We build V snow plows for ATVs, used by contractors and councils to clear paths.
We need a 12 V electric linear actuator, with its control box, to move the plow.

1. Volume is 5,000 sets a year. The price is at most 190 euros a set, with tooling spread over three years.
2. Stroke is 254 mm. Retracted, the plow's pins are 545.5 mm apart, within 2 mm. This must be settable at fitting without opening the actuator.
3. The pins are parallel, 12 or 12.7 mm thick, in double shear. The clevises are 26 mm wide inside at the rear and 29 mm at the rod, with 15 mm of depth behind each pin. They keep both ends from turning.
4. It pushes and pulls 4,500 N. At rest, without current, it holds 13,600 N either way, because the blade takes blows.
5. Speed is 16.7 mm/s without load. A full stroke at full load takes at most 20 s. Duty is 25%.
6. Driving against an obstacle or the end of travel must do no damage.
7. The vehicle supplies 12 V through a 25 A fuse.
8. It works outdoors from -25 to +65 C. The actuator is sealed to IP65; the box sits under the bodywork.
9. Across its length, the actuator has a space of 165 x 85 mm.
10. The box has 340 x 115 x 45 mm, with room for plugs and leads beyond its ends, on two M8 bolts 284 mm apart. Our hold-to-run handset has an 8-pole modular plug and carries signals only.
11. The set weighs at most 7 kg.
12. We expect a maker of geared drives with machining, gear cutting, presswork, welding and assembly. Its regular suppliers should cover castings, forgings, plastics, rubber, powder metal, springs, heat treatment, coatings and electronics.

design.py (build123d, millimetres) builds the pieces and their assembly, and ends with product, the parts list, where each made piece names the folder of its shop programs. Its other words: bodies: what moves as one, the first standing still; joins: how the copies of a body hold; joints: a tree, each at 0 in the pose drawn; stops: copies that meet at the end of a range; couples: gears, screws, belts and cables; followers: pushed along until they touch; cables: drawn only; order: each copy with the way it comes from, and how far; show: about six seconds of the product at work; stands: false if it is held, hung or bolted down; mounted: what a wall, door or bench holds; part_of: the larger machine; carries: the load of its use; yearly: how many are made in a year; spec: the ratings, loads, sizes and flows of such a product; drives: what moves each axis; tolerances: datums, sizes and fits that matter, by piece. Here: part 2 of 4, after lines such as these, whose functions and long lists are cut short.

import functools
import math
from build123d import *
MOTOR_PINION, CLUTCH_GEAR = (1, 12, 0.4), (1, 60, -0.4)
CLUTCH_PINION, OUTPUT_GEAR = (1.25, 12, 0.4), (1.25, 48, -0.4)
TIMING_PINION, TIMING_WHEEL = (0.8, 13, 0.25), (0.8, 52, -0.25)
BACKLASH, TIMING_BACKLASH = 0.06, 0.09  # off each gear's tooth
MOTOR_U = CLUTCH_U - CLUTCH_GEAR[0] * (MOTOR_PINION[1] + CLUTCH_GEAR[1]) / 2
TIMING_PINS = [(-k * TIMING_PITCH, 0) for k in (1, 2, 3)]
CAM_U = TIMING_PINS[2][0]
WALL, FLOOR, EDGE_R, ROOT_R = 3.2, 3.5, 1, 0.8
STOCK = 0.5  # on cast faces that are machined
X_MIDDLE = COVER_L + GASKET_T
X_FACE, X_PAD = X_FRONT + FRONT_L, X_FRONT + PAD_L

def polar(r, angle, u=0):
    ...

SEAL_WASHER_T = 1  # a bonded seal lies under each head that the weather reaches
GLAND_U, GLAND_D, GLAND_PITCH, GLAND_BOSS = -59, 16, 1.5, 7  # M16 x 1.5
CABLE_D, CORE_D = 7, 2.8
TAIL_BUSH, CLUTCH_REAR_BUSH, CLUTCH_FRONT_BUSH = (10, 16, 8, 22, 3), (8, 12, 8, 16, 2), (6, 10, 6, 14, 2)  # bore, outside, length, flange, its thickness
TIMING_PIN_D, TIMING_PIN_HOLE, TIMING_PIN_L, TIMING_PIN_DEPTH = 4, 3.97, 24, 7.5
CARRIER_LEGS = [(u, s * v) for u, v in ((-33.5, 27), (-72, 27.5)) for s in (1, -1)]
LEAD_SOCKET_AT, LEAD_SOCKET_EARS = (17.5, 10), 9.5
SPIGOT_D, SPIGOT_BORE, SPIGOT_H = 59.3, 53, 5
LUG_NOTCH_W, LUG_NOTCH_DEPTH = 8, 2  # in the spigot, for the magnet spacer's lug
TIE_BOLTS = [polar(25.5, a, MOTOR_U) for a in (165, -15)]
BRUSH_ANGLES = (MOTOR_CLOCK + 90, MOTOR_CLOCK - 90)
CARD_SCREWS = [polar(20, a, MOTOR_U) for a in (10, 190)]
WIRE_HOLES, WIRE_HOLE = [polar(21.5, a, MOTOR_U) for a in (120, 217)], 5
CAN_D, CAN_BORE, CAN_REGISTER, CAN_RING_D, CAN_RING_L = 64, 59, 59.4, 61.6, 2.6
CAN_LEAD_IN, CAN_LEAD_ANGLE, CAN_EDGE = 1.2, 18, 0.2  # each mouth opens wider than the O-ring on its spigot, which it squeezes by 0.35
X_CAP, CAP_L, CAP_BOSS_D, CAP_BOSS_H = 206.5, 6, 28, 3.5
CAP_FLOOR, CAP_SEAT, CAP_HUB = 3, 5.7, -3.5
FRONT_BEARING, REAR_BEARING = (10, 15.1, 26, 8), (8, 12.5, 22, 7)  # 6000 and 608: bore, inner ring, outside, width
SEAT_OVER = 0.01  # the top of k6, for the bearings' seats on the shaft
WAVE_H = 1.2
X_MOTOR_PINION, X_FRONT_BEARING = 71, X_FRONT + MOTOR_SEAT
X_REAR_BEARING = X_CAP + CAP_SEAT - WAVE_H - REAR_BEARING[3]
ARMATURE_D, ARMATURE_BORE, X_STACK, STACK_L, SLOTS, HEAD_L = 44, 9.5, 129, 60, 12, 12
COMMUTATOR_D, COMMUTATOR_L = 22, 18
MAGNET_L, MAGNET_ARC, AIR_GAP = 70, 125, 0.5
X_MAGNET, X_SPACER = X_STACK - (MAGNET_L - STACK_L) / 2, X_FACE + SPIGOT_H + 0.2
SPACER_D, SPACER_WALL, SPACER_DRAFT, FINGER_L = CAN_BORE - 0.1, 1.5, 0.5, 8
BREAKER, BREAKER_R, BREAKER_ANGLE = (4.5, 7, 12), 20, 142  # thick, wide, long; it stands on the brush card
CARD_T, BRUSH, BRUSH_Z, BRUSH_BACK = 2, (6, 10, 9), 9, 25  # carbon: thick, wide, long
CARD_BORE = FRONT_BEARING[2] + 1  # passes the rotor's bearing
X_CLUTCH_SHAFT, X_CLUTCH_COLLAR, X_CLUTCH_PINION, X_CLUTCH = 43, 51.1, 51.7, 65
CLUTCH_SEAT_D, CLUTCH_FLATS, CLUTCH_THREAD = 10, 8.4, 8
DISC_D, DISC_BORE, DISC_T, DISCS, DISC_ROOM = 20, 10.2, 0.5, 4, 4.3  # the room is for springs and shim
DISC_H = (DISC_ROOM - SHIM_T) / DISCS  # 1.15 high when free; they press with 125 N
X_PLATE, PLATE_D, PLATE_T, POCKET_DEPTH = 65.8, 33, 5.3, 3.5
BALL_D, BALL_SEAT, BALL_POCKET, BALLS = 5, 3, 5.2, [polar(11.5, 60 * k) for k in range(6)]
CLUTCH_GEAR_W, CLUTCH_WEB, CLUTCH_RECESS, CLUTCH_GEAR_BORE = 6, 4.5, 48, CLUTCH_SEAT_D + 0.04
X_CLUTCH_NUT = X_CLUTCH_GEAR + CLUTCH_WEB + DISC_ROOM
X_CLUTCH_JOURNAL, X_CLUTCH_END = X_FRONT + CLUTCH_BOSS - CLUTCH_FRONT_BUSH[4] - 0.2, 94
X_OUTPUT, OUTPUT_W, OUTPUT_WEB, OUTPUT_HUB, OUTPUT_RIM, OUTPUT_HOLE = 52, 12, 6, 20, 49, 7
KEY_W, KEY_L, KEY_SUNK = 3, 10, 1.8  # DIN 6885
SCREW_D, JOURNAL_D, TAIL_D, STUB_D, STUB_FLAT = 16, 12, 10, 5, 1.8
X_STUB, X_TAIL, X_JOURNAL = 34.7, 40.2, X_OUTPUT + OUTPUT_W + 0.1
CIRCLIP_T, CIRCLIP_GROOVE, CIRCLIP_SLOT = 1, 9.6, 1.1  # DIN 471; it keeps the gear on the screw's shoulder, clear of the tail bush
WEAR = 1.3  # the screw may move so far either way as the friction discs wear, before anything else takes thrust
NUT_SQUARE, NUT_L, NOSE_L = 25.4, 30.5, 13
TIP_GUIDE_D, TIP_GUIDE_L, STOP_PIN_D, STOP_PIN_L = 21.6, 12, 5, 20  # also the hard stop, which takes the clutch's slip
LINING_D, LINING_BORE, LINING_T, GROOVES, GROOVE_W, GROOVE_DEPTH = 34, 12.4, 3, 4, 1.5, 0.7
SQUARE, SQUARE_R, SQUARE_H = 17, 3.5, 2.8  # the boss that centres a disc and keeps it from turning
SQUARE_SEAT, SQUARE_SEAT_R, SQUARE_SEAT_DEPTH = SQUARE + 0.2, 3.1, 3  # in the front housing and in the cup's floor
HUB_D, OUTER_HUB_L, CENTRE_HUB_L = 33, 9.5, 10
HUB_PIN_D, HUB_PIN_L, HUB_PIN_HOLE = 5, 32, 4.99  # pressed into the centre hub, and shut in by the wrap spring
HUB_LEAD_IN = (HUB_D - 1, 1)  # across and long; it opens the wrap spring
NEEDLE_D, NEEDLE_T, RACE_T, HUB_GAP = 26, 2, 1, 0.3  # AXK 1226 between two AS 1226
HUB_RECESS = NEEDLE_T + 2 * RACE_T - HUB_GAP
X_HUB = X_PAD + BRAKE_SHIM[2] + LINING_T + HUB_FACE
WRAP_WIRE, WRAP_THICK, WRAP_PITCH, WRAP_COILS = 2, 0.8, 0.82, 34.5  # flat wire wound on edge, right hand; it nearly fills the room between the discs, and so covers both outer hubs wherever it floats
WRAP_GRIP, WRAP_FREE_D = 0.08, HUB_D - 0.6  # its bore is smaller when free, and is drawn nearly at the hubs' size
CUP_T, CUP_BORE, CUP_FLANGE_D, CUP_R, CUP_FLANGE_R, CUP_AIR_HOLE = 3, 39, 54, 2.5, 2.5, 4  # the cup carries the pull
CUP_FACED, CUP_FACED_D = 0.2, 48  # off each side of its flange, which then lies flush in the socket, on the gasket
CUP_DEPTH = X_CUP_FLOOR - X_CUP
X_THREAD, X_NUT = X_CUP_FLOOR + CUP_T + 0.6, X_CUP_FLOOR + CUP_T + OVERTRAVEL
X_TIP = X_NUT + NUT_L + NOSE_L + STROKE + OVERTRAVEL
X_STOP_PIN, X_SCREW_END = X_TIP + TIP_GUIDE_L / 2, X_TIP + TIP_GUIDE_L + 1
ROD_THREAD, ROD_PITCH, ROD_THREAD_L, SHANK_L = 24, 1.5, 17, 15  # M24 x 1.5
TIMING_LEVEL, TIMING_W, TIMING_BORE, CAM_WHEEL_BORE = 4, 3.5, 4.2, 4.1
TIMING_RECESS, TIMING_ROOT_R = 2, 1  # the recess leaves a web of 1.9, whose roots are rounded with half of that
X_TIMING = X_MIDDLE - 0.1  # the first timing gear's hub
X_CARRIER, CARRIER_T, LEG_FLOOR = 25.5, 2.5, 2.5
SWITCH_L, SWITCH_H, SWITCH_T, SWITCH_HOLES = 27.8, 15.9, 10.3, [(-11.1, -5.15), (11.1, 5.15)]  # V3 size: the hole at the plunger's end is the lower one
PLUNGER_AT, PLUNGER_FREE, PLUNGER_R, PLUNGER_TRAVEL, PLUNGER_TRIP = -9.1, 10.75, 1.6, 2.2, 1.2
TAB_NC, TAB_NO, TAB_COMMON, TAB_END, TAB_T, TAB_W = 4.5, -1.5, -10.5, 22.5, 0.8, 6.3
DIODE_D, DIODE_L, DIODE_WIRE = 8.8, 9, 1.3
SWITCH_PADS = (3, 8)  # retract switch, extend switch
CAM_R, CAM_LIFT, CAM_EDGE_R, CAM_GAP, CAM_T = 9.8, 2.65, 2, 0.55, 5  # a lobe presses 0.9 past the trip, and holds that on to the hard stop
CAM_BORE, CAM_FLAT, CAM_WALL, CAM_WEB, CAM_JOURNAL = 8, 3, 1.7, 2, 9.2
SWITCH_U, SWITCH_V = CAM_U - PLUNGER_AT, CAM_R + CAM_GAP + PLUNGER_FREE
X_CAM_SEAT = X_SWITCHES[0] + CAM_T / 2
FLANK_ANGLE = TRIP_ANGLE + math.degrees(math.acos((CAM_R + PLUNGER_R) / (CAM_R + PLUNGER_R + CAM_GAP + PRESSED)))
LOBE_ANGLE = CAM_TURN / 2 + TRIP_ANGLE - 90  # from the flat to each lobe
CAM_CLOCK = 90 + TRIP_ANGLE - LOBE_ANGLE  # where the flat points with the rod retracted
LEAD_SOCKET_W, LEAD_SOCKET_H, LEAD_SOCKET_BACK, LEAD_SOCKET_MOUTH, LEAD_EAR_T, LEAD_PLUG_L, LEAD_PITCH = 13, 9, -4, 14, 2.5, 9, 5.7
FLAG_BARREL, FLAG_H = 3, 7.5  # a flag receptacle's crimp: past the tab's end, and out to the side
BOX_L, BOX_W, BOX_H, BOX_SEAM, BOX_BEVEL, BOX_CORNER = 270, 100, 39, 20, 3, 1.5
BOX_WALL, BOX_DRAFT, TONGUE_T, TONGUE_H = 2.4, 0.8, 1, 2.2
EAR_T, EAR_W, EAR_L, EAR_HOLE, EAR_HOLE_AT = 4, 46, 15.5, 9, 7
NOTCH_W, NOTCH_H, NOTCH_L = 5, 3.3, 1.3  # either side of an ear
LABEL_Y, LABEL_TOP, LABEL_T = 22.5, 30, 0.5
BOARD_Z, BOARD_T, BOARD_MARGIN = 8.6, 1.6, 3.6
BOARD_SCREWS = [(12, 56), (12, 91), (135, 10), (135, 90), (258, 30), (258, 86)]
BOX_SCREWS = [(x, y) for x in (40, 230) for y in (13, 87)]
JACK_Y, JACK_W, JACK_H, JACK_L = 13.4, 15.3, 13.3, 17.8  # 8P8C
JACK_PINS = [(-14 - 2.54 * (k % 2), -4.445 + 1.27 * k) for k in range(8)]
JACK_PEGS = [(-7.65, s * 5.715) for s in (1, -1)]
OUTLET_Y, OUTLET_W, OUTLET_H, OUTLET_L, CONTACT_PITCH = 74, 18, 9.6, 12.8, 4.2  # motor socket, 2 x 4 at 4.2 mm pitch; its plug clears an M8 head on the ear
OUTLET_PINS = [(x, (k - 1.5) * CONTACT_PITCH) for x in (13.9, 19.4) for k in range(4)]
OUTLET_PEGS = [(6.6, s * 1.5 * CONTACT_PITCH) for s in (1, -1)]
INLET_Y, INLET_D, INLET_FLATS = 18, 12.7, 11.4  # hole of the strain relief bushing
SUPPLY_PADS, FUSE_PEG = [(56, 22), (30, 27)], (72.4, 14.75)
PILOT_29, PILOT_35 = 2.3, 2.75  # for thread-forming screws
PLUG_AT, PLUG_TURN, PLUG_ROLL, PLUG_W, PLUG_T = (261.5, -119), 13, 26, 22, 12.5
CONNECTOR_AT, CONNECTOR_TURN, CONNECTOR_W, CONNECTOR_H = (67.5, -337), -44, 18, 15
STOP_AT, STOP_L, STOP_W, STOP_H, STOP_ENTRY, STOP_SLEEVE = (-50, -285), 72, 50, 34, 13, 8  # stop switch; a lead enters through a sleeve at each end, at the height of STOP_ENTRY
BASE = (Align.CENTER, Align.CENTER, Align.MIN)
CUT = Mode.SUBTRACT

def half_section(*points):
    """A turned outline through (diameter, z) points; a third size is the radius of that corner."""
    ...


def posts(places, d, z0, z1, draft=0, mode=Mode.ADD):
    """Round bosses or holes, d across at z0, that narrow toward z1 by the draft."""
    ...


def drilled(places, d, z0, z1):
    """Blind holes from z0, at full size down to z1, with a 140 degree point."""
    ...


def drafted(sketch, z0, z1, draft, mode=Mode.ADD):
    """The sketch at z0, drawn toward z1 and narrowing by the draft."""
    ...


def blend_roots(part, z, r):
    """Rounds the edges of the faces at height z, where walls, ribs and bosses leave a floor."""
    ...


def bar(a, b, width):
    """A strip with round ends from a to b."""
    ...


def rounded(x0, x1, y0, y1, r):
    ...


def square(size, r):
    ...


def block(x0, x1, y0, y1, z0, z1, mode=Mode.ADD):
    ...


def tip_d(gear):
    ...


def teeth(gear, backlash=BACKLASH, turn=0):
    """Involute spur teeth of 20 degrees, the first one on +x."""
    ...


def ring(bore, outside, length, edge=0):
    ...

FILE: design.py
def make_ball_screw():  # bought with its ends machined, hidden in the rod; z is the station; its ball track is left out
    with BuildPart() as screw:
        revolve(half_section((0, X_STUB), (STUB_D - 0.8, X_STUB), (STUB_D, X_STUB + 0.4), (STUB_D, X_TAIL), (TAIL_D - 1, X_TAIL), (TAIL_D - 0.03, X_TAIL + 0.5), (TAIL_D - 0.03, X_JOURNAL), (JOURNAL_D - 0.6, X_JOURNAL), (JOURNAL_D - 0.03, X_JOURNAL + 0.5),
                             (JOURNAL_D - 0.03, X_THREAD), (SCREW_D, X_THREAD + 2), (SCREW_D, X_TIP), (JOURNAL_D, X_TIP), (JOURNAL_D, X_SCREW_END - 0.6), (JOURNAL_D - 1.2, X_SCREW_END), (0, X_SCREW_END)), Axis.Z)
        block(STUB_FLAT, STUB_D, -STUB_D, STUB_D, X_STUB, X_TAIL, CUT)
        with Locations((0, 0, X_OUTPUT - CIRCLIP_SLOT)):
            add(ring(CIRCLIP_GROOVE, TAIL_D + 1, CIRCLIP_SLOT), mode=CUT)
        with BuildSketch(Plane.YZ.offset(TAIL_D / 2 - KEY_SUNK)):
            with Locations((0, X_OUTPUT + OUTPUT_W / 2)):
                SlotOverall(KEY_L, KEY_W - 0.02, rotation=90)
        extrude(amount=KEY_W, mode=CUT)
        for x, d in ((X_HUB, HUB_PIN_D), (X_STOP_PIN, STOP_PIN_D)):
            with Locations(Location((0, 0, x), (90, 0, 0))):
                Cylinder(d / 2, 2 * SCREW_D, mode=CUT)
    return screw.part


def make_ball_nut():
    with BuildPart() as nut:
        Box(NUT_SQUARE, NUT_SQUARE, NUT_L, align=BASE)
        chamfer(nut.edges().filter_by(Axis.Z), 1.5)
        revolve(half_section((0, NUT_L), (ROD_THREAD, NUT_L), (ROD_THREAD, NUT_L + NOSE_L - 1), (ROD_THREAD - 2, NUT_L + NOSE_L), (0, NUT_L + NOSE_L)), Axis.Z)
        with BuildLine(Plane(origin=(0, NUT_SQUARE / 2 - 1, NUT_L / 2), x_dir=(0.6, 0, 0.8), z_dir=(-0.8, 0, 0.6))) as tube:  # the balls' return tube
            FilletPolyline((-11, 0), (-11, 4.2), (11, 4.2), (11, 0), radius=3.5)
        with BuildSketch(Plane(origin=tube.line @ 0, z_dir=tube.line % 0)):
            Circle(2.2)
        sweep(path=tube.line)
        Hole(SCREW_D / 2 + 0.03)
    return nut.part


# ---------------------------------------------------------------- Load brake

HUB_BORE, OUTER_HUB_D, HUB_RECESS_D = JOURNAL_D + 0.05, HUB_D - 0.02, NEEDLE_D + 1


def make_centre_hub():
    """The edges that the wrap spring crosses are only deburred, so that no coil drops between the hubs."""
    with BuildPart() as hub:
        add(ring(JOURNAL_D, HUB_D, CENTRE_HUB_L))
        chamfer(hub.edges().filter_by(GeomType.CIRCLE).group_by(SortBy.RADIUS)[0], 0.3)
        with Locations(Location((0, 0, CENTRE_HUB_L / 2), (90, 0, 0))):
            Cylinder(HUB_PIN_HOLE / 2, 2 * HUB_D, mode=CUT)
    return hub.part


def make_outer_hub():
    """Its ground face, at z = 0, runs on the friction disc."""
    with BuildPart() as hub:
        revolve(half_section((HUB_BORE, 0.3), (HUB_BORE + 0.6, 0), (HUB_LEAD_IN[0], 0), (OUTER_HUB_D, HUB_LEAD_IN[1]), (OUTER_HUB_D, OUTER_HUB_L), (HUB_BORE, OUTER_HUB_L)), Axis.Z)
        posts([(0, 0)], HUB_RECESS_D, OUTER_HUB_L, OUTER_HUB_L - HUB_RECESS, mode=CUT)
        fillet(hub.faces().filter_by(Plane.XY).sort_by(Axis.Z)[1].outer_wire().edges(), 0.5)
    return hub.part


def make_friction_disc():
    """Grooves in its face, at z = 0, keep the grease."""
    with BuildPart() as disc:
        Cylinder(LINING_D / 2, LINING_T, align=BASE)
        drafted(square(SQUARE, SQUARE_R), LINING_T, LINING_T + SQUARE_H - 0.4, 0)
        drafted(square(SQUARE - 0.4, SQUARE_R - 0.2), LINING_T + SQUARE_H - 0.4, LINING_T + SQUARE_H, 45)  # lead-in
        Hole(LINING_BORE / 2)
        for k in range(GROOVES):
            drafted(rounded(0, LINING_D, -GROOVE_W / 2, GROOVE_W / 2, 0).rotate(Axis.Z, 45 + 360 * k / GROOVES), 0, GROOVE_DEPTH, 30, CUT)
    return disc.part


def make_needle_cage():  # its needles are left out
    return ring(JOURNAL_D + 0.05, NEEDLE_D, NEEDLE_T, 0.3)


WRAP_L, WRAP_R = WRAP_COILS * WRAP_PITCH + WRAP_THICK, (HUB_D - WRAP_GRIP + WRAP_WIRE) / 2


def make_wrap_spring():  # its close-wound coils are drawn as one sleeve
    return ring(2 * WRAP_R - WRAP_WIRE, 2 * WRAP_R + WRAP_WIRE, WRAP_L)


def make_brake_cup():
    with BuildPart() as cup:
        with BuildSketch(Plane.XZ) as wall:
            Polygon((0, CUP_DEPTH), (CUP_BORE / 2, CUP_DEPTH), (CUP_BORE / 2, 0), (CUP_FLANGE_D / 2, 0), (CUP_FLANGE_D / 2, CUP_T), (CUP_BORE / 2 + CUP_T, CUP_T), (CUP_BORE / 2 + CUP_T, CUP_DEPTH + CUP_T), (0, CUP_DEPTH + CUP_T), align=None)
            for corner, r in (((CUP_BORE / 2, CUP_DEPTH), CUP_R), ((CUP_BORE / 2 + CUP_T, CUP_DEPTH + CUP_T), CUP_R + CUP_T), ((CUP_BORE / 2, 0), CUP_FLANGE_R + CUP_T), ((CUP_BORE / 2 + CUP_T, CUP_T), CUP_FLANGE_R)):
                fillet(wall.vertices().sort_by_distance((*corner, 0))[0], r)
        revolve(axis=Axis.Z)
        drafted(square(SQUARE_SEAT, SQUARE_SEAT_R), CUP_DEPTH, CUP_DEPTH + CUP_T, 0, CUT)
        with Locations(Location((0, 0, CUP_DEPTH / 2), (0, 90, 0))):
            Cylinder(CUP_AIR_HOLE / 2, CUP_FLANGE_D, mode=CUT)
        split(bisect_by=Plane.XY.offset(CUP_FACED), keep=Keep.TOP)
        with Locations((0, 0, CUP_T - CUP_FACED)):
            add(ring(CUP_FACED_D, CUP_FLANGE_D + 1, CUP_T), mode=CUT)
    return cup.part


# ---------------------------------------------------------------- Gears and clutch


def make_output_gear(bore=TAIL_D):
    with BuildPart() as gear:
        extrude(teeth(OUTPUT_GEAR, turn=180 / OUTPUT_GEAR[1]), amount=OUTPUT_W)
        sunk = (OUTPUT_W - OUTPUT_WEB) / 2
        for face, floor in ((0, sunk), (OUTPUT_W, OUTPUT_W - sunk)):
            revolve(half_section((OUTPUT_HUB, face), (OUTPUT_RIM, face), (OUTPUT_RIM - 1.2, floor), (OUTPUT_HUB + 1.2, floor)), Axis.Z, mode=CUT)
            blend_roots(gear, floor, 0.8)
        posts([polar((OUTPUT_HUB + OUTPUT_RIM) / 4, 30 + 60 * k) for k in range(6)], OUTPUT_HOLE, 0, OUTPUT_W, mode=CUT)
        Hole(bore / 2)
        block(0, TAIL_D / 2 + 1.4, -KEY_W / 2 - 0.01, KEY_W / 2 + 0.01, 0, OUTPUT_W, CUT)
    return gear.part


def make_clutch_gear(bore=CLUTCH_GEAR_BORE):
    with BuildPart() as gear:
        extrude(teeth(CLUTCH_GEAR, turn=180 / CLUTCH_GEAR[1]), amount=CLUTCH_GEAR_W)
        posts([(0, 0)], CLUTCH_RECESS, CLUTCH_GEAR_W, CLUTCH_WEB, 12, CUT)
        fillet(gear.edges().filter_by_position(Axis.Z, CLUTCH_WEB - 0.1, CLUTCH_WEB + 0.1), 0.8)
        posts(BALLS, BALL_SEAT, 0, CLUTCH_WEB, mode=CUT)
        Hole(bore / 2)
    return gear.part


@functools.cache
def plate_bore():
    with BuildSketch() as sketch:
        Circle(CLUTCH_SEAT_D / 2 + 0.06)
        Rectangle(2 * CLUTCH_SEAT_D, CLUTCH_FLATS + 0.12, mode=Mode.INTERSECT)
    return sketch.sketch


def make_clutch_plate():
    with BuildPart() as plate:
        Cylinder(PLATE_D / 2, PLATE_T, align=BASE)
        extrude(plate_bore(), amount=PLATE_T, mode=CUT)
        posts(BALLS, BALL_POCKET, PLATE_T, PLATE_T - POCKET_DEPTH, mode=CUT)
        blend_roots(plate, PLATE_T - POCKET_DEPTH, 1)
    return plate.part


CLUTCH_JOURNALS = (CLUTCH_REAR_BUSH[0] - 0.03, CLUTCH_FRONT_BUSH[0] - 0.03)
CLUTCH_RELIEF_D, CLUTCH_RELIEF_L = CLUTCH_THREAD - 1.4, 1.5


def clutch_shaft_ends(stock=0):
    """(diameter, station) from each end up to the pinion."""
    rear, front, seat, tip = CLUTCH_JOURNALS[0] + stock, CLUTCH_JOURNALS[1] + stock, CLUTCH_SEAT_D + stock, tip_d(CLUTCH_PINION)
    return ([(rear - 0.8, X_CLUTCH_SHAFT), (rear, X_CLUTCH_SHAFT + 0.4), (rear, X_CLUTCH_COLLAR), (12, X_CLUTCH_COLLAR), (12, X_CLUTCH_PINION), (tip, X_CLUTCH_PINION)],
            [(front - 0.8, X_CLUTCH_END), (front, X_CLUTCH_END - 0.4), (front, X_CLUTCH_JOURNAL), (CLUTCH_THREAD - 0.8, X_CLUTCH_JOURNAL), (CLUTCH_THREAD, X_CLUTCH_JOURNAL - 0.4), (CLUTCH_THREAD, X_CLUTCH_NUT),
             (seat - 0.4, X_CLUTCH_NUT), (seat, X_CLUTCH_NUT - 0.2), (seat, X_CLUTCH), (tip, X_CLUTCH)])


def make_clutch_shaft():  # z is the station
    rear, front = clutch_shaft_ends()
    with BuildPart() as shaft:
        revolve(half_section((0, X_CLUTCH_SHAFT), *rear[:-1], (12, X_CLUTCH), *front[-2::-1], (0, X_CLUTCH_END)), Axis.Z)
        drafted(teeth(CLUTCH_PINION), X_CLUTCH_PINION, X_CLUTCH, 0)
        with Locations((0, 0, X_CLUTCH_NUT)):
            add(ring(CLUTCH_RELIEF_D, CLUTCH_THREAD + 0.5, CLUTCH_RELIEF_L), mode=CUT)
        for y in (CLUTCH_FLATS / 2, -CLUTCH_FLATS / 2 - 2):
            block(-CLUTCH_SEAT_D, CLUTCH_SEAT_D, y, y + 2, X_PLATE, X_CLUTCH_NUT, CUT)
    return shaft.part


def make_disc_spring():
    """As fitted: pressed from 1.15 to DISC_H."""
    with BuildPart() as disc:
        revolve(half_section((DISC_D, 0), (DISC_D, DISC_T), (DISC_BORE, DISC_H), (DISC_BORE, DISC_H - DISC_T)), Axis.Z)
    return disc.part


# ---------------------------------------------------------------- Motor

CAN_L = X_CAP - X_FACE
CAN_MOUTH = CAN_RING_D + 2 * CAN_LEAD_IN * math.tan(math.radians(CAN_LEAD_ANGLE))
CAN_END = [(CAN_MOUTH, 0, CAN_EDGE), (CAN_RING_D, CAN_LEAD_IN, 1), (CAN_RING_D, CAN_RING_L), (CAN_REGISTER + 0.6, CAN_RING_L), (CAN_REGISTER, CAN_RING_L + 0.3),
           (CAN_REGISTER, SPIGOT_H + 1), (CAN_BORE, SPIGOT_H + 2)]  # lead-in with rounded edges, O-ring room and register


def make_motor_can():
    with BuildPart() as can:
        revolve(half_section(*CAN_END, *[(d, CAN_L - z, *r) for d, z, *r in CAN_END[::-1]], (CAN_D - 2 * CAN_EDGE, CAN_L), (CAN_D, CAN_L - CAN_EDGE), (CAN_D, CAN_EDGE), (CAN_D - 2 * CAN_EDGE, 0)), Axis.Z)
    return can.part


CAP_BOLTS = [(u - MOTOR_U, v) for u, v in TIE_BOLTS]


@functools.cache
def motor_cap_casting():
    with BuildPart() as room:
        posts([(0, 0)], SPIGOT_BORE + 1, -SPIGOT_H, CAP_L - CAP_FLOOR, 3.5)
        posts([(0, 0)], REAR_BEARING[2] + 7, CAP_L, CAP_HUB, 3.5, CUT)
        posts(CAP_BOLTS, 9.4, CAP_L, -SPIGOT_H, 3.5, CUT)
        blend_roots(room, CAP_L - CAP_FLOOR, ROOT_R)
    with BuildPart() as cap:
        posts([(0, 0)], CAN_D + 0.1, -STOCK, CAP_L, 1.9)
        fillet(cap.faces().sort_by(Axis.Z)[-1].edges(), EDGE_R)
        posts([(0, 0)], CAP_BOSS_D + 0.2, CAP_L, CAP_L + CAP_BOSS_H, 3)
        fillet(cap.faces().sort_by(Axis.Z)[-1].edges(), 0.6)
        posts([(0, 0)], SPIGOT_D + 1.2, -STOCK, -SPIGOT_H, 2.5)
        add(room.part, mode=CUT)
        posts([(0, 0)], REAR_BEARING[2] - 0.6, CAP_HUB, CAP_SEAT - STOCK, 3.3, CUT)
        posts([(0, 0)], 16, CAP_SEAT - STOCK, CAP_SEAT + 0.8, 10, CUT)
        posts(CAP_BOLTS, 4.4, CAP_L - SEAL_WASHER_T, -SPIGOT_H, -2.9, CUT)
        posts(CAP_BOLTS, 8.2, CAP_L - SEAL_WASHER_T, CAP_L, -9, CUT)  # seats of the bolts' seals
    return cap.part


def make_motor_cap():
    with BuildPart() as cap:
        add(motor_cap_casting())
        revolve(half_section((SPIGOT_D - 1, -SPIGOT_H), (SPIGOT_D, 0.8 - SPIGOT_H), (SPIGOT_D, 0), (CAN_D + 1, 0), (CAN_D + 1, -SPIGOT_H)), Axis.Z, mode=CUT)
        posts([(0, 0)], REAR_BEARING[2], CAP_HUB, CAP_SEAT, mode=CUT)
        posts([(0, 0)], REAR_BEARING[2] + 0.8, CAP_HUB, CAP_HUB + 0.4, 45, CUT)
    return cap.part


X_MOTOR_SHAFT_END = X_REAR_BEARING + REAR_BEARING[3]


def motor_shaft_profile(stock=0):
    """(diameter, station) from the cap's end up to the pinion."""
    end, core, seat = REAR_BEARING[0] + SEAT_OVER + stock, ARMATURE_BORE + 0.03 + stock, FRONT_BEARING[0] + SEAT_OVER + stock
    return [(end - 0.8, X_MOTOR_SHAFT_END), (end, X_MOTOR_SHAFT_END - 0.4), (end, X_REAR_BEARING), (core - 0.6, X_REAR_BEARING), (core, X_REAR_BEARING - 0.5), (core, X_FACE), (seat, X_FACE - 0.5), (seat, X_FRONT_BEARING)]


def make_motor_shaft():  # z is the station
    with BuildPart() as shaft:
        revolve(half_section((0, X_MOTOR_SHAFT_END), *motor_shaft_profile(), (0, X_FRONT_BEARING)), Axis.Z)
        drafted(teeth(MOTOR_PINION), X_MOTOR_PINION, X_FRONT_BEARING, 0)
    return shaft.part


def make_magnet():
    with BuildPart() as magnet:
        revolve(half_section((ARMATURE_D + 2 * AIR_GAP, 0), (CAN_BORE - 0.1, 0), (CAN_BORE - 0.1, MAGNET_L), (ARMATURE_D + 2 * AIR_GAP, MAGNET_L)), Axis.Z, MAGNET_ARC)
    return magnet.part


SPACER_L = X_MAGNET - X_SPACER


def make_magnet_spacer():
    """The magnets stand on its rim, between its fingers, and are magnetised there with north at the lug. The lug's notch sets them in line with the brushes."""
    lean, top = 2 * math.tan(math.radians(SPACER_DRAFT)), SPACER_L + FINGER_L
    foot = SPACER_D - lean * SPACER_L
    with BuildPart() as spacer:
        revolve(half_section((foot - 2 * SPACER_WALL, 0), (foot, 0), (SPACER_D, SPACER_L), (SPACER_D - lean * FINGER_L, top), (foot - 2 * SPACER_WALL + lean * top, top)), Axis.Z)
        for angle in BRUSH_ANGLES:
            with BuildSketch(mode=Mode.PRIVATE) as seat:
                Polygon((0, 0), *[polar(SPACER_D, angle + s * (MAGNET_ARC + 0.8) / 2) for s in (-1, 0, 1)], align=None)
            drafted(seat.sketch, top, SPACER_L, SPACER_DRAFT, CUT)
        with BuildSketch() as lug:
            Circle(foot / 2)
            Circle(foot / 2 - SPACER_WALL, mode=CUT)
            Rectangle(LUG_NOTCH_W - 0.3, foot, align=(Align.CENTER, Align.MIN), mode=Mode.INTERSECT)
        extrude(lug.sketch, amount=0.1 - LUG_NOTCH_DEPTH)
    return spacer.part


def armature_slots(inset=0):
    with BuildSketch() as sketch:
        with PolarLocations(0, SLOTS):
            Polygon((10 + inset, inset - 1.2), (19.5 - inset, inset - 3.6), (19.5 - inset, 3.6 - inset), (10 + inset, 1.2 - inset), align=None)
    return sketch.sketch


def make_armature_core():
    with BuildPart() as core:
        add(ring(ARMATURE_BORE, ARMATURE_D, STACK_L))
        extrude(armature_slots(), amount=STACK_L, mode=CUT)
        with PolarLocations(ARMATURE_D / 2 - 1, SLOTS):
            Box(4, 2, STACK_L, align=BASE, mode=CUT)
    return core.part


def make_armature_winding():
    with BuildPart() as winding:
        for z in (-HEAD_L, STACK_L):
            with Locations((0, 0, z)):
                add(ring(15, ARMATURE_D - 4, HEAD_L))
        fillet(winding.edges().filter_by(GeomType.CIRCLE).filter_by(lambda e: e.radius > 10 and not -1 < e.arc_center.Z < STACK_L + 1), 6)
        extrude(armature_slots(0.2), amount=STACK_L)
    return winding.part


def make_commutator():  # its nose bears on the front bearing
    length = X_STACK - HEAD_L - X_FACE
    with BuildPart() as commutator:
        revolve(half_section((ARMATURE_BORE + 0.01, 0), (14, 0), (14, 2.8), (COMMUTATOR_D - 1, 2.8), (COMMUTATOR_D, 3.3), (COMMUTATOR_D, COMMUTATOR_L - 1.5), (COMMUTATOR_D + 4, COMMUTATOR_L - 1.5), (COMMUTATOR_D + 4, length), (ARMATURE_BORE + 0.01, length)), Axis.Z)
        with Locations((0, 0, 2.8)):
            with PolarLocations(COMMUTATOR_D / 2 + 1, SLOTS, 15):
                Box(4, 0.5, length, align=BASE, mode=CUT)
    return commutator.part


def make_brush_card():
    about_motor = lambda places: [(u - MOTOR_U, v) for u, v in places]
    thick, wide, _ = BRUSH
    with BuildPart() as card:
        add(ring(CARD_BORE, SPIGOT_BORE - 0.6, CARD_T))
        with PolarLocations(0, 2, BRUSH_ANGLES[0]):
            block(CARD_BORE / 2, BRUSH_BACK + 0.8, -thick / 2 - 1.2, thick / 2 + 1.2, CARD_T, BRUSH_Z + wide / 2 + 1.2)
            block(COMMUTATOR_D / 2, BRUSH_BACK, -thick / 2 - 0.05, thick / 2 + 0.05, BRUSH_Z - wide / 2 - 0.05, BRUSH_Z + wide / 2 + 0.05, CUT)
        posts(CAP_BOLTS, 8.2, 0, CARD_T, mode=CUT)
        posts(about_motor(CARD_SCREWS), 3.3, 0, CARD_T, mode=CUT)
        posts(about_motor(WIRE_HOLES), WIRE_HOLE - 0.1, 0, -FLOOR - 1)  # sleeves that line the wires' holes
        posts(about_motor(WIRE_HOLES), CORE_D + 0.6, -FLOOR - 1, CARD_T, mode=CUT)
    return card.part


def make_thermal_breaker():
    thick, wide, long = BREAKER
    with BuildPart() as breaker:
        Box(thick, wide, long, align=BASE)
        fillet(breaker.edges().filter_by(Axis.Z), 1)
        for y in (-wide / 4, wide / 4):  # terminals
            block(-1, 1, y - 0.25, y + 0.25, long, long + 2.5)
    return breaker.part


def make_brush():  # x from the motor's axis
    thick, wide, long = BRUSH
    with BuildPart() as brush:
        block(COMMUTATOR_D / 2 - 1, COMMUTATOR_D / 2 + long, -thick / 2, thick / 2, -wide / 2, wide / 2)
        Cylinder(COMMUTATOR_D / 2 + 0.01, 2 * wide, mode=CUT)
    return brush.part


def make_brush_spring():  # pressed from 12 mm
    return ring(4.2, 5.2, BRUSH_BACK - COMMUTATOR_D / 2 - BRUSH[2])


def make_wave_washer():
    sheet, wave = 0.3, (WAVE_H - 0.3) / 2
    rim = lambda d: Edge.make_spline([(*polar(d / 2, a), wave + wave * math.cos(math.radians(3 * a))) for a in range(0, 360, 10)], periodic=True)
    with BuildPart() as washer:
        extrude(Face.make_surface_from_curves(rim(17.8), rim(21.6)), amount=sheet, dir=(0, 0, 1))
    return washer.part


# ---------------------------------------------------------------- Limit switches. Here z runs from the middle housing toward the cover.


TIMING_FOOT = 0.4  # a hub stands so far proud of its teeth
TIMING_TOP = TIMING_FOOT + TIMING_W


def timing_wheel_features(wheel, hub_d, hub_end, hub_draft):
    """A rim of teeth on a thin web, which is blended into the rim and the hub."""
    drafted(teeth(TIMING_WHEEL, TIMING_BACKLASH), TIMING_FOOT, TIMING_TOP, 0)
    posts([(0, 0)], tip_d(TIMING_WHEEL) - 7, 0, TIMING_RECESS, 6, CUT)
    posts([(0, 0)], hub_d, TIMING_RECESS, hub_end, hub_draft)
    blend_roots(wheel, TIMING_RECESS, TIMING_ROOT_R)


def make_timing_pinion():
    with BuildPart() as pinion:
        extrude(teeth(TIMING_PINION, TIMING_BACKLASH), amount=X_TAIL - X_STUB)
        with BuildSketch():
            Circle(STUB_D / 2 - 0.025)
            with Locations((STUB_FLAT - 0.02, 0)):
                Rectangle(STUB_D, STUB_D, align=(Align.MIN, Align.CENTER), mode=CUT)
        extrude(amount=X_TAIL - X_STUB, mode=CUT)
    return pinion.part


TIMING_L = 2 * TIMING_LEVEL - 0.1


def make_timing_gear():
    with BuildPart() as gear:
        timing_wheel_features(gear, 8.4, 0, 6)
        drafted(teeth(TIMING_PINION, TIMING_BACKLASH), TIMING_TOP, TIMING_L, 0)
        Hole(TIMING_BORE / 2)
    return gear.part


CAM_WHEEL_FOOT = 2 * TIMING_LEVEL
X_CAM_WHEEL = X_TIMING - CAM_WHEEL_FOOT
CAM_SHOULDER = X_CAM_WHEEL - X_CAM_SEAT
CAM_SHAFT_TOP = CAM_SHOULDER + 2 * CAM_T - 0.5
CAM_BEAD, CAM_BEAD_TOP = (12, 14, 15, 17), X_CAM_WHEEL - X_CARRIER - CARRIER_T - 0.2  # diameters of a low bead that bears on the carrier, and keeps the journal's root out of its hole
CAM_PIN_ROOM = X_CAM_WHEEL - (X_MIDDLE + TIMING_PIN_DEPTH - TIMING_PIN_L) + 0.8


def flatted(play):
    """The cam's seat; its flat looks toward +x."""
    with BuildSketch() as sketch:
        Circle(CAM_BORE / 2 + play)
        with Locations((CAM_FLAT + play, 0)):
            Rectangle(CAM_BORE, CAM_BORE, align=(Align.MIN, Align.CENTER), mode=CUT)
    return sketch.sketch


@functools.cache
def cam_wheel_moulding():
    with BuildPart() as wheel:
        timing_wheel_features(wheel, 8, -CAM_WHEEL_FOOT, 1)
        posts([(0, 0)], CAM_JOURNAL, TIMING_TOP, CAM_SHOULDER, 0.5)
        fillet(wheel.faces().filter_by(Plane.XY).sort_by(Axis.Z)[-2].inner_wires()[0].edges(), TIMING_ROOT_R)
        revolve(half_section(*zip(CAM_BEAD, (TIMING_TOP, CAM_BEAD_TOP, CAM_BEAD_TOP, TIMING_TOP))), Axis.Z)
        drafted(flatted(0).rotate(Axis.Z, -CAM_CLOCK), CAM_SHOULDER, CAM_SHAFT_TOP, 0.5)
        posts([(0, 0)], CAM_WHEEL_BORE - 0.3, -CAM_WHEEL_FOOT, CAM_PIN_ROOM, 0.55, CUT)
        posts([(0, 0)], PILOT_29 + 0.1, CAM_SHAFT_TOP, CAM_PIN_ROOM, 0.5, CUT)
    return wheel.part


def make_cam_wheel():
    """Reamed to run closely on its pin."""
    with BuildPart() as wheel:
        add(cam_wheel_moulding())
        drilled([(0, 0)], CAM_WHEEL_BORE, -CAM_WHEEL_FOOT, CAM_PIN_ROOM)
    return wheel.part


def cam_track():
    """Base circle, straight flanks and a lobe of even radius."""
    top = CAM_R + CAM_LIFT
    corner = FLANK_ANGLE - math.degrees(math.acos(CAM_R / top))
    with BuildSketch() as sketch:
        with BuildLine():
            heel = CenterArc((0, 0), CAM_R, FLANK_ANGLE, 360 - 2 * FLANK_ANGLE)
            lobe = CenterArc((0, 0), top, -corner, 2 * corner)
            Line(lobe @ 1, heel @ 0)
            Line(heel @ 1, lobe @ 0)
        make_face()
        fillet(sketch.vertices().sort_by(Axis.X)[-2:], CAM_EDGE_R)
    return sketch.sketch.rotate(Axis.Z, LOBE_ANGLE)


def make_cam():
    """A track for each switch; it is the same either way up."""
    with BuildPart(mode=Mode.PRIVATE) as pocket:
        drafted(offset(cam_track(), -CAM_WALL, mode=Mode.PRIVATE), CAM_T, CAM_WEB / 2, 1)
        posts([(0, 0)], CAM_BORE + 2 * CAM_WALL + 0.2, CAM_WEB / 2, CAM_T, 1, CUT)
    with BuildPart(mode=Mode.PRIVATE) as track:
        drafted(cam_track(), 0, CAM_T, 0.5)
        add(pocket.part, mode=CUT)
        drafted(flatted(0.07), CAM_T, 0, 0.5, CUT)
    with BuildPart() as cam:
        with Locations((0, 0, CAM_T), Location((0, 0, CAM_T), (180, 0, 0))):
            add(track.part)
    return cam.part


CARRIER_H = X_MIDDLE - X_CARRIER
SWITCH_POSTS = [[(SWITCH_U + x, side * (SWITCH_V - y)) for x, y in SWITCH_HOLES] for side in (1, -1)]
CARRIER_POST_FOOT = X_MIDDLE - X_TIMING + TIMING_L + 0.2
KEEPER_H = X_STUB - X_CARRIER - WEAR  # the post that keeps the timing pinion on the screw

def make_switch_carrier():
    """A table over the timing gears; z is the station less X_CARRIER."""
    with BuildPart() as carrier:
        with BuildSketch(mode=Mode.PRIVATE) as plate:
            add(rounded(CAM_U - 9, TIMING_PINS[0][0] + 5, -20, 20, 4))
            add(bar(TIMING_PINS[0], (0, 0), 14))
            for u, v in CARRIER_LEGS:
                add(bar((u, v / 2), (u, v), 11.6))
            for u, v in (SWITCH_POSTS[0][0], SWITCH_POSTS[1][0]):
                add(bar((u, v / 2), (u, v), 7.6))
        drafted(plate.sketch, 0, CARRIER_T, 1.5)
        posts(CARRIER_LEGS, 10.8, CARRIER_T, CARRIER_H, 1.5)
        posts(CARRIER_LEGS, 7.2, 0, CARRIER_H - LEG_FLOOR, 1.5, CUT)
        posts(CARRIER_LEGS, 3.3, CARRIER_H - LEG_FLOOR, CARRIER_H, -1, CUT)
        posts(TIMING_PINS[:1], 7.2, CARRIER_T, CARRIER_H - CARRIER_POST_FOOT, 1.5)
        posts(TIMING_PINS[1:2], 7.2, CARRIER_T, CARRIER_H - CARRIER_POST_FOOT - TIMING_LEVEL, 1.5)
        for pin, d in zip(TIMING_PINS, (TIMING_BORE, TIMING_BORE + 0.3)):  # the first pin and the cam wheel locate it
            posts([pin], d, 0, CARRIER_H / 2, -0.5, CUT)
        posts([(0, 0)], 8.6, CARRIER_T, KEEPER_H, 1.5)
        posts([(0, 0)], TIMING_BORE, 0, KEEPER_H, -0.5, CUT)
        posts(TIMING_PINS[2:], CAM_JOURNAL + 0.2, 0, CARRIER_T, -1, CUT)
        for places, pad in zip(SWITCH_POSTS, SWITCH_PADS):
            posts(places, 5.9, 0, -pad, 1)
            posts(places, PILOT_29 - 0.05, -pad, CARRIER_T, -0.5, CUT)
    return carrier.part


def make_switch_body():
    """Changeover; y points to the plunger."""
    with BuildPart() as body:
        Box(SWITCH_L, SWITCH_H, SWITCH_T)
        fillet(body.edges().filter_by(Axis.Z), 1)
        posts(SWITCH_HOLES, 3.1, -SWITCH_T, SWITCH_T, mode=CUT)
        with Locations(Location((PLUNGER_AT, SWITCH_H / 2, 0), (90, 0, 0))):
            Cylinder(PLUNGER_R + 0.05, 5.6, align=BASE, mode=CUT)
        for root, y in ((SWITCH_L / 2, TAB_NC), (SWITCH_L / 2, TAB_NO), (2, TAB_COMMON)):
            block(root, TAB_END, y - TAB_T / 2, y + TAB_T / 2, -TAB_W / 2, TAB_W / 2)
        block(2, 2 + TAB_T, TAB_COMMON, -SWITCH_H / 2, -TAB_W / 2, TAB_W / 2)
    return body.part


def make_switch_plunger():
    with BuildPart() as plunger:
        with Locations(Location((PLUNGER_AT, PLUNGER_FREE - PLUNGER_R, 0), (90, 0, 0))):
            Cylinder(PLUNGER_R, 4.4, align=BASE)
            Sphere(PLUNGER_R)
    return plunger.part


DIODE_SPAN = TAB_NC - TAB_NO + TAB_T + DIODE_WIRE - 0.02


def make_diode():
    """The anode's lead lies on the open contact's tab; the cathode's is bent back to the closed contact's."""
    foot, bend = -DIODE_L / 2 - 6, DIODE_L / 2 + 1
    with BuildPart() as diode:
        with Locations(Rot(0, 90, 0)):
            Cylinder(DIODE_D / 2, DIODE_L)
        fillet(diode.edges().filter_by(GeomType.CIRCLE), 0.6)
        with BuildLine() as leads:
            Line((foot, 0), (bend, 0))
            TangentArc((bend, 0), (bend, DIODE_SPAN), tangent=(1, 0))
            Line((bend, DIODE_SPAN), (foot, DIODE_SPAN))
        with BuildSketch(Plane.YZ.offset(foot)):
            Circle(DIODE_WIRE / 2)
        sweep(path=leads.line)
    return diode.part


def make_flag_receptacle():
    """Insulated, on a 6.3 tab that ends at its origin; the core leaves along z."""
    with BuildPart() as flag:
        block(-8, 2 * FLAG_BARREL - 0.5, -1.9, 1.9, -4.5, 4.5)
        block(0.5, 2 * FLAG_BARREL - 0.5, -1.9, 1.9, 4.5, FLAG_H)
        block(-8, 0.3, 0.01 - TAB_T / 2, TAB_T / 2 - 0.01, -TAB_W / 2, TAB_W / 2, CUT)
        posts([(FLAG_BARREL, 0)], CORE_D + 0.2, FLAG_H, FLAG_H - 4, mode=CUT)
    return flag.part


def lead_nose(play, mode):
    """The plug's nose, keyed by a bevelled corner."""
    x, low, high = LEAD_SOCKET_W / 2 - 1.3 + play, 1.3 - play, LEAD_SOCKET_H - 1.3 + play
    with BuildSketch(Plane.XZ.offset(-LEAD_SOCKET_MOUTH), mode=Mode.PRIVATE) as nose:
        Polygon((-x, low), (x, low), (x, high - 2), (x - 2, high), (-x, high), align=None)
    extrude(nose.sketch, amount=10 + play, mode=mode)


def lead_entries(y, way):
    with Locations(*[Location((s * LEAD_PITCH / 2, y, LEAD_SOCKET_H / 2), (-way * 90, 0, 0)) for s in (1, -1)]):
        Cylinder(CORE_D / 2 + 0.2, 3, align=BASE, mode=CUT)


def make_lead_socket():  # y points to its mouth; its contacts are left out
    with BuildPart() as socket:
        block(-LEAD_SOCKET_W / 2, LEAD_SOCKET_W / 2, LEAD_SOCKET_BACK, LEAD_SOCKET_MOUTH, 0, LEAD_SOCKET_H)
        drafted(bar((-LEAD_SOCKET_EARS, 0), (LEAD_SOCKET_EARS, 0), 7), 0, LEAD_EAR_T, 0)
        posts([(s * LEAD_SOCKET_EARS, 0) for s in (1, -1)], 3.3, 0, LEAD_EAR_T, mode=CUT)
        lead_nose(0.1, CUT)
        lead_entries(LEAD_SOCKET_BACK, 1)
        with BuildSketch(Plane.YZ):  # catch
            Polygon((LEAD_SOCKET_MOUTH - 5, LEAD_SOCKET_H), (LEAD_SOCKET_MOUTH - 2.5, LEAD_SOCKET_H), (LEAD_SOCKET_MOUTH - 5, LEAD_SOCKET_H + 0.8), align=None)
        extrude(amount=1.7, both=True)
    return socket.part


def make_lead_plug():
    end, hook = LEAD_SOCKET_MOUTH + LEAD_PLUG_L, LEAD_SOCKET_MOUTH - 5.1
    with BuildPart() as plug:
        block(-LEAD_SOCKET_W / 2, LEAD_SOCKET_W / 2, LEAD_SOCKET_MOUTH, end, 0, LEAD_SOCKET_H)
        lead_nose(0, Mode.ADD)
        lead_entries(end, -1)
        for y0, y1, z0, z1 in ((end - 2, end, 0, 2), (hook - 1.5, end, 1, 2), (hook - 1.5, hook, 0.2, 1)):  # latch
            block(-1.7, 1.7, y0, y1, LEAD_SOCKET_H + z0, LEAD_SOCKET_H + z1)
    return plug.part


# ---------------------------------------------------------------- Control box

BOX_LEAN = math.tan(math.radians(BOX_DRAFT))
SEAM_INSET = (BOX_SEAM - EAR_T) * BOX_LEAN
BOARD_TOP = BOARD_Z + BOARD_T


def box_outline(inset):
    return rounded(inset, BOX_L - inset, inset, BOX_W - inset, max(BOX_CORNER - inset, 0.8))


def box_windows(side):
    """Room for the jack, the motor socket and the lead in the base (side -1) or the lid (1), drafted from the seam."""
    jack = (BOX_L - 5, BOX_L + 30, JACK_Y - JACK_W / 2 - 0.3, JACK_Y + JACK_W / 2 + 0.3, 0)
    outlet = (-30, 5, OUTLET_Y - OUTLET_W / 2 - 0.4, OUTLET_Y + OUTLET_W / 2 + 0.4, 0)
    latch = (-30, 5, OUTLET_Y - 3, OUTLET_Y + 3, 0)
    with BuildPart() as windows:
        if side < 0:
            for window in (jack, outlet):
                drafted(rounded(*window), BOX_SEAM + TONGUE_H, BOARD_TOP - 0.1, 1)
            block(-30, 5, INLET_Y - 9, INLET_Y + 9, BOX_SEAM, BOX_SEAM + TONGUE_H)
        else:
            drafted(rounded(*jack), BOX_SEAM, BOARD_TOP + JACK_H + 0.2, 3.5)
            drafted(rounded(*latch), BOX_SEAM, BOX_SEAM + 4, 3.5)
        with BuildSketch(Plane.YZ.offset(-30)):
            with Locations((INLET_Y, BOX_SEAM)):
                Circle(INLET_D / 2)
                Rectangle(INLET_D, INLET_FLATS, mode=Mode.INTERSECT)
        extrude(amount=35)
    return windows.part


def make_box_base():
    inner = SEAM_INSET + BOX_WALL - 0.2
    with BuildPart() as base:
        drafted(box_outline(0), EAR_T, BOX_SEAM, BOX_DRAFT)
        drafted(box_outline(0), EAR_T, 0, BOX_DRAFT)
        drafted(box_outline(inner - TONGUE_T), BOX_SEAM, BOX_SEAM + TONGUE_H, 1)
        for end, way in ((0, -1), (BOX_L, 1)):
            with BuildSketch(mode=Mode.PRIVATE) as ear:
                with BuildLine():
                    ThreePointArc((end - way, (BOX_W - EAR_W) / 2), (end + way * EAR_L, BOX_W / 2), (end - way, (BOX_W + EAR_W) / 2))
                    Line((end - way, (BOX_W + EAR_W) / 2), (end - way, (BOX_W - EAR_W) / 2))
                make_face()
            drafted(ear.sketch, EAR_T, 0, 2)
            posts([(end + way * EAR_HOLE_AT, BOX_W / 2)], EAR_HOLE, EAR_T, 0, -2, CUT)
            for y in (BOX_W - EAR_W) / 2 - NOTCH_W, (BOX_W + EAR_W) / 2:
                drafted(rounded(end - NOTCH_L, end + NOTCH_L, y, y + NOTCH_W, 0), 0, NOTCH_H, 2, CUT)
        with BuildPart(mode=Mode.PRIVATE) as room:
            drafted(rounded(inner, BOX_L - inner, inner, BOX_W - inner, 1.5), BOX_SEAM + TONGUE_H, BOX_WALL, BOX_DRAFT)
            fillet(room.faces().sort_by(Axis.Z)[0].edges(), 1)
        add(room.part, mode=CUT)
        for x in (70, 135, 200):
            drafted(rounded(x - 0.7, x + 0.7, inner - 0.5, BOX_W - inner + 0.5, 0), BOX_WALL, BOX_WALL + 2, 1)
        posts(BOARD_SCREWS, 5.8, BOX_WALL, BOARD_Z, 1)
        posts(BOARD_SCREWS, PILOT_29 + 0.05, BOARD_Z, BOX_WALL - 0.8, 0.5, CUT)
        posts(BOX_SCREWS, 11.4, BOX_WALL, BOX_SEAM, 1)
        posts(BOX_SCREWS, 7.8, 0, BOX_SEAM - BOX_WALL, 1, CUT)
        posts(BOX_SCREWS, 3.8, BOX_SEAM - BOX_WALL, BOX_SEAM, -1, CUT)
        add(box_windows(-1), mode=CUT)
    return base.part


def make_box_lid():
    inner = SEAM_INSET + BOX_WALL - 0.1
    with BuildPart() as lid:
        drafted(box_outline(SEAM_INSET), BOX_SEAM, BOX_H, BOX_DRAFT)
        side = SEAM_INSET + (BOX_H - BOX_BEVEL - BOX_SEAM) * BOX_LEAN
        with BuildSketch(Plane.YZ):  # the long top edges are bevelled
            for y, way in ((side, 1), (BOX_W - side, -1)):
                Polygon((y - way, BOX_H - BOX_BEVEL - 1), (y + way * (BOX_BEVEL + 1), BOX_H + 1), (y - way, BOX_H + 1), align=None)
        extrude(amount=BOX_L, dir=(1, 0, 0), mode=CUT)
        with BuildPart(mode=Mode.PRIVATE) as room:
            drafted(rounded(inner, BOX_L - inner, inner, BOX_W - inner, 1.3), BOX_SEAM, BOX_H - BOX_WALL, BOX_DRAFT)
            fillet(room.faces().sort_by(Axis.Z)[-1].edges(), 1)
        add(room.part, mode=CUT)
        drafted(box_outline(inner - TONGUE_T - 0.25), BOX_SEAM, BOX_SEAM + TONGUE_H + 0.3, 1, CUT)
        for x in (70, 135, 200):
            drafted(rounded(x - 0.7, x + 0.7, inner - 0.3, BOX_W - inner + 0.3, 0), BOX_H - BOX_WALL + 0.1, BOX_H - BOX_WALL - 4, 1)
        posts(BOX_SCREWS, 7.4, BOX_H - BOX_WALL, BOX_SEAM, 0.6)
        posts(BOX_SCREWS, PILOT_35 + 0.1, BOX_SEAM, BOX_H - BOX_WALL + 0.4, 0.55, CUT)
        add(box_windows(1), mode=CUT)
    return lid.part


LABEL_W, LABEL_H = BOX_W - LABEL_Y, LABEL_TOP - EAR_T - 0.1


def cover_plate_outline():
    return rounded(0, LABEL_W, 0, LABEL_H, 0.5)


def make_cover_plate():
    with BuildPart() as plate:
        extrude(cover_plate_outline(), amount=LABEL_T)
    return plate.part


JACK_AT, OUTLET_AT = (BOX_L - 0.2, JACK_Y), (0.2, OUTLET_Y)
PILLAR_NOTCH = 13


@functools.cache
def board_outline():
    with BuildSketch() as sketch:
        add(rounded(BOARD_MARGIN, BOX_L - BOARD_MARGIN, BOARD_MARGIN, BOX_W - BOARD_MARGIN, 2))
        for x, y in BOX_SCREWS:
            add(bar((x, y), (x, 0 if y < BOX_W / 2 else BOX_W), PILLAR_NOTCH), mode=CUT)
    return sketch.sketch


def make_board():
    shifted = lambda places, by: [(x + by[0], y + by[1]) for x, y in places]
    with BuildPart() as board:
        extrude(board_outline(), amount=BOARD_T)
        for places, d in ((BOARD_SCREWS, 3.2), (shifted(JACK_PEGS, JACK_AT), 3.2), (shifted(JACK_PINS, JACK_AT), 0.76), (shifted(OUTLET_PEGS, OUTLET_AT), 3), (shifted(OUTLET_PINS, OUTLET_AT), 1.8), (SUPPLY_PADS, 3), ([FUSE_PEG], 2.4)):
            posts(places, d, 0, BOARD_T, mode=CUT)
    return board.part


def make_handset_jack():
    with BuildPart() as jack:
        block(-JACK_L, 0, -JACK_W / 2, JACK_W / 2, 0, JACK_H)
        for width, low in ((11.9, 4.6), (6.3, 2.8), (4.1, 1.2)):  # 8P8C opening, latch down
            block(-13, 0, -width / 2, width / 2, low, JACK_H - 1.7, CUT)
        posts(JACK_PEGS, 3.1, 0, -3)
        posts(JACK_PINS, 0.6, 0, -3.2)
    return jack.part


def contact_grid(x0, x1, size, z, mode):
    for k in range(4):
        for row in (-0.5, 0.5):
            y, high = (k - 1.5) * CONTACT_PITCH, z + row * CONTACT_PITCH
            block(x0, x1, y - size / 2, y + size / 2, high - size / 2, high + size / 2, mode)


def make_motor_socket():
    with BuildPart() as socket:
        block(0, OUTLET_L, -OUTLET_W / 2, OUTLET_W / 2, 0, OUTLET_H)
        block(3.2, 6, -1.7, 1.7, OUTLET_H, OUTLET_H + 1.3)
        contact_grid(0, 10, 3.8, OUTLET_H / 2, CUT)
        posts(OUTLET_PEGS, 2.9, 0, -3)
        for k, (x, y) in enumerate(OUTLET_PINS):
            high = OUTLET_H / 2 + (k // 4 - 0.5) * CONTACT_PITCH
            block(3, x + 0.57, y - 0.57, y + 0.57, high - 0.57, high + 0.57)
            block(x - 0.57, x + 0.57, y - 0.57, y + 0.57, -3.4, high)
    return socket.part


def make_strain_relief():
    with BuildPart() as bushing:
        revolve(half_section((CABLE_D, -10), (INLET_D - 1.8, -10), (INLET_D + 1, -2.5), (INLET_D - 0.1, -2.5), (INLET_D - 0.1, 0), (CABLE_D, 0)), Axis.Z)
        Box(2 * INLET_D, INLET_FLATS - 0.1, 30, mode=Mode.INTERSECT)
        revolve(half_section((CABLE_D, 0), (15.7, 0), (15.7, 2.4), (14.5, 3), (CABLE_D, 3)), Axis.Z)
    return bushing.part


# ---------------------------------------------------------------- Leads

PLUG_BOOT, PLUG_NECK, PLUG_END, PLUG_NOSE = 16.5, 20, 46.5, 12


def make_plug_body():
    """Moulded over the lead; x from where the cable enters."""
    with BuildPart() as plug:
        with BuildSketch():
            Polygon((PLUG_NECK, 7.5), (PLUG_END - 10, PLUG_W / 2), (PLUG_END, PLUG_W / 2), (PLUG_END, -PLUG_W / 2), (PLUG_END - 10, -PLUG_W / 2), (PLUG_NECK, -7.5), align=None)
        extrude(amount=PLUG_T / 2, both=True)
        fillet(plug.edges(), 0.7)
        block(PLUG_BOOT, PLUG_NECK, -6.3, 6.3, -5.3, 5.3)
        with Locations(Rot(0, 90, 0)):
            Cylinder(4.2, PLUG_BOOT, align=BASE)
        for k in range(5):  # ribs of the strain relief
            with Locations(Location((3.3 * k, 0, 0), (0, 90, 0))):
                Cylinder(5.1 + 0.2 * k, 1.8, align=BASE)
        for z in (PLUG_T / 2 - 0.5, -PLUG_T / 2):  # grip grooves and the sunk field
            for k in range(4):
                block(24.5 + 1.6 * k, 25.4 + 1.6 * k, -3.5, 3.5, z, z + 0.5, CUT)
            block(38.5, 43.5, -4, 6, z + 0.2 * (z > 0), z + 0.3 + 0.2 * (z > 0), CUT)
        with Locations(Rot(0, 90, 0)):
            Cylinder(CABLE_D / 2, 3, align=BASE, mode=CUT)
    return plug.part


def make_plug_housing():
    with BuildPart() as housing:
        block(0, 2.5, -OUTLET_W / 2, OUTLET_W / 2, -OUTLET_H / 2, OUTLET_H / 2)
        contact_grid(2.5, PLUG_NOSE, 3.6, 0, Mode.ADD)
        contact_grid(5, PLUG_NOSE, 2.2, 0, CUT)
        block(0, 2.5, -1.7, 1.7, -OUTLET_H / 2 - 2.4, -OUTLET_H / 2)  # latch
        block(0, 9, -1.7, 1.7, -OUTLET_H / 2 - 2.8, -OUTLET_H / 2 - 1.7)
    return housing.part


CONNECTOR_L, CONNECTOR_PITCH = 39, 6.2


def make_supply_connector():
    """Two sealed wire barrels, a body and an open shroud; x from where the wires enter."""
    with BuildPart() as connector:
        with BuildSketch(Plane.YZ):
            with Locations((CONNECTOR_PITCH / 2, 0), (-CONNECTOR_PITCH / 2, 0)):
                Circle(4)
        extrude(amount=17)
        for x0, x1, less in ((17, 25, 2.6), (25, CONNECTOR_L, 0)):
            with BuildSketch(Plane.YZ.offset(x0)):
                RectangleRounded(CONNECTOR_W - less, CONNECTOR_H - less, 4.5 - less / 2)
            extrude(amount=x1 - x0)
        for y in (-4, 2.8):  # rails either side of the catch
            block(19, CONNECTOR_L, y, y + 1.2, CONNECTOR_H / 2 - 2, CONNECTOR_H / 2 + 1.6)
        block(31, 34, -1.4, 1.4, CONNECTOR_H / 2, CONNECTOR_H / 2 + 1.4)
        with BuildSketch(Plane.YZ.offset(27)):
            RectangleRounded(CONNECTOR_W - 2.4, CONNECTOR_H - 2.4, 3.3)
        extrude(amount=CONNECTOR_L, mode=CUT)
        for y in (CONNECTOR_PITCH / 2, -CONNECTOR_PITCH / 2):
            block(27, 35, y - 1.2, y + 1.2, -0.35, 0.35)
            with Locations(Location((0, y, 0), (0, 90, 0))):
                Cylinder(CORE_D / 2 + 0.1, 3, align=BASE, mode=CUT)
    return connector.part


def make_stop_switch():
    """Its housing, with holes for two M4 screws; x runs from the box's lead to the vehicle's."""
    end = STOP_L / 2 + STOP_SLEEVE
    with BuildPart() as switch:
        Box(STOP_L, STOP_W, STOP_H, align=BASE)
        fillet(switch.edges().filter_by(Axis.Z), 6)
        fillet(switch.faces().sort_by(Axis.Z)[-1].edges(), 2)
        with Locations(Location((0, 0, STOP_ENTRY), (0, 90, 0))):
            Cylinder(6.5, 2 * end)
        for way in (1, -1):
            with Locations(Location((way * end, 0, STOP_ENTRY), (0, -way * 90, 0))):
                Cylinder(CABLE_D / 2, 10, align=BASE, mode=CUT)
        posts([(28, 17), (-28, -17)], 4.5, 0, STOP_H, mode=CUT)
    return switch.part


def make_stop_button():
    with BuildPart() as button:
        posts([(0, 0)], 26, 0, 6)
        posts([(0, 0)], 36, 6, 17)
        fillet(button.faces().sort_by(Axis.Z)[-1].edges(), 4)
    return button.part


def hexagon(flats, z0, z1):
    with BuildPart() as nut:
        revolve(half_section((0, z0), (flats, z0), (1.16 * flats, z0 + 0.05 * flats), (1.16 * flats, z1 - 0.05 * flats), (flats, z1), (0, z1)), Axis.Z)
        with BuildSketch(Plane.XY.offset(z0)):
            RegularPolygon(flats / 2, 6, major_radius=False)
        extrude(amount=z1 - z0, mode=Mode.INTERSECT)
    return nut.part


GLAND_FLATS, GLAND_HEX, GLAND_NUT, GLAND_H = 18, 7.5, 20.5, 28


def make_gland_body():
    with BuildPart() as body:
        add(hexagon(GLAND_FLATS, 1, GLAND_HEX))
        posts([(0, 0)], 20.5, 1, 2.2)
        posts([(0, 0)], GLAND_D, -GLAND_BOSS, 18)
        posts([(0, 0)], 10, 11, 18, mode=CUT)
        Hole(CABLE_D / 2 + 0.4)
    return body.part


def make_gland_seal():
    with BuildPart() as seal:
        add(ring(CABLE_D - 0.2, 10, 12))
    return seal.part


def make_gland_nut():
    with BuildPart() as nut:
        posts([(0, 0)], 17.6, GLAND_NUT - 1, GLAND_H)
        fillet(nut.faces().sort_by(Axis.Z)[-1].edges(), 4)
        add(hexagon(GLAND_FLATS - 0.4, GLAND_HEX + 1, GLAND_NUT))
        posts([(0, 0)], 21, GLAND_HEX + 0.7, GLAND_HEX + 2.4)
        posts([(0, 0)], GLAND_D, 0, 18.5, mode=CUT)
        posts([(0, 0)], 10, 0, 23, mode=CUT)
        Hole(CABLE_D / 2 + 0.3)
    return nut.part


# ---------------------------------------------------------------- Standard parts


def make_cap_screw(length, d=5, head=8.5, key=4):  # ISO 4762
    with BuildPart() as screw:
        revolve(half_section((0, -length), (0.76 * d, -length), (d, 0.12 * d - length), (d, 0), (head, 0), (head, 0.9 * d), (0.9 * head, d), (0, d)), Axis.Z)
        with BuildSketch(Plane.XY.offset(0.45 * d)):
            RegularPolygon(key / 2, 6, major_radius=False)
        extrude(amount=d, mode=CUT)
    return screw.part


def make_pan_screw(d, length, head, high, pointed=False):
    with BuildPart() as screw:
        posts([(0, 0)], head, 0, high)
        fillet(screw.faces().sort_by(Axis.Z)[-1].edges(), 0.55 * high)
        tip, taper = (0.2 * d, 0.8 * d) if pointed else (0.77 * d, 0.12 * d)
        revolve(half_section((0, -length), (tip, -length), (d, taper - length), (d, 0), (0, 0)), Axis.Z)
        for turn in (0, 90):
            with Locations(Location((0, 0, 0.45 * high), turn)):
                Box(0.55 * head, 0.12 * head, high, align=BASE, mode=CUT)
    return screw.part


def make_set_screw():  # ISO 4026 M4 x 5
    with BuildPart() as screw:
        revolve(half_section((0, -5), (3.1, -5), (4, -4.5), (4, 0), (0, 0)), Axis.Z)
        with BuildSketch():
            RegularPolygon(1, 6, major_radius=False)
        extrude(amount=-2, mode=CUT)
    return screw.part
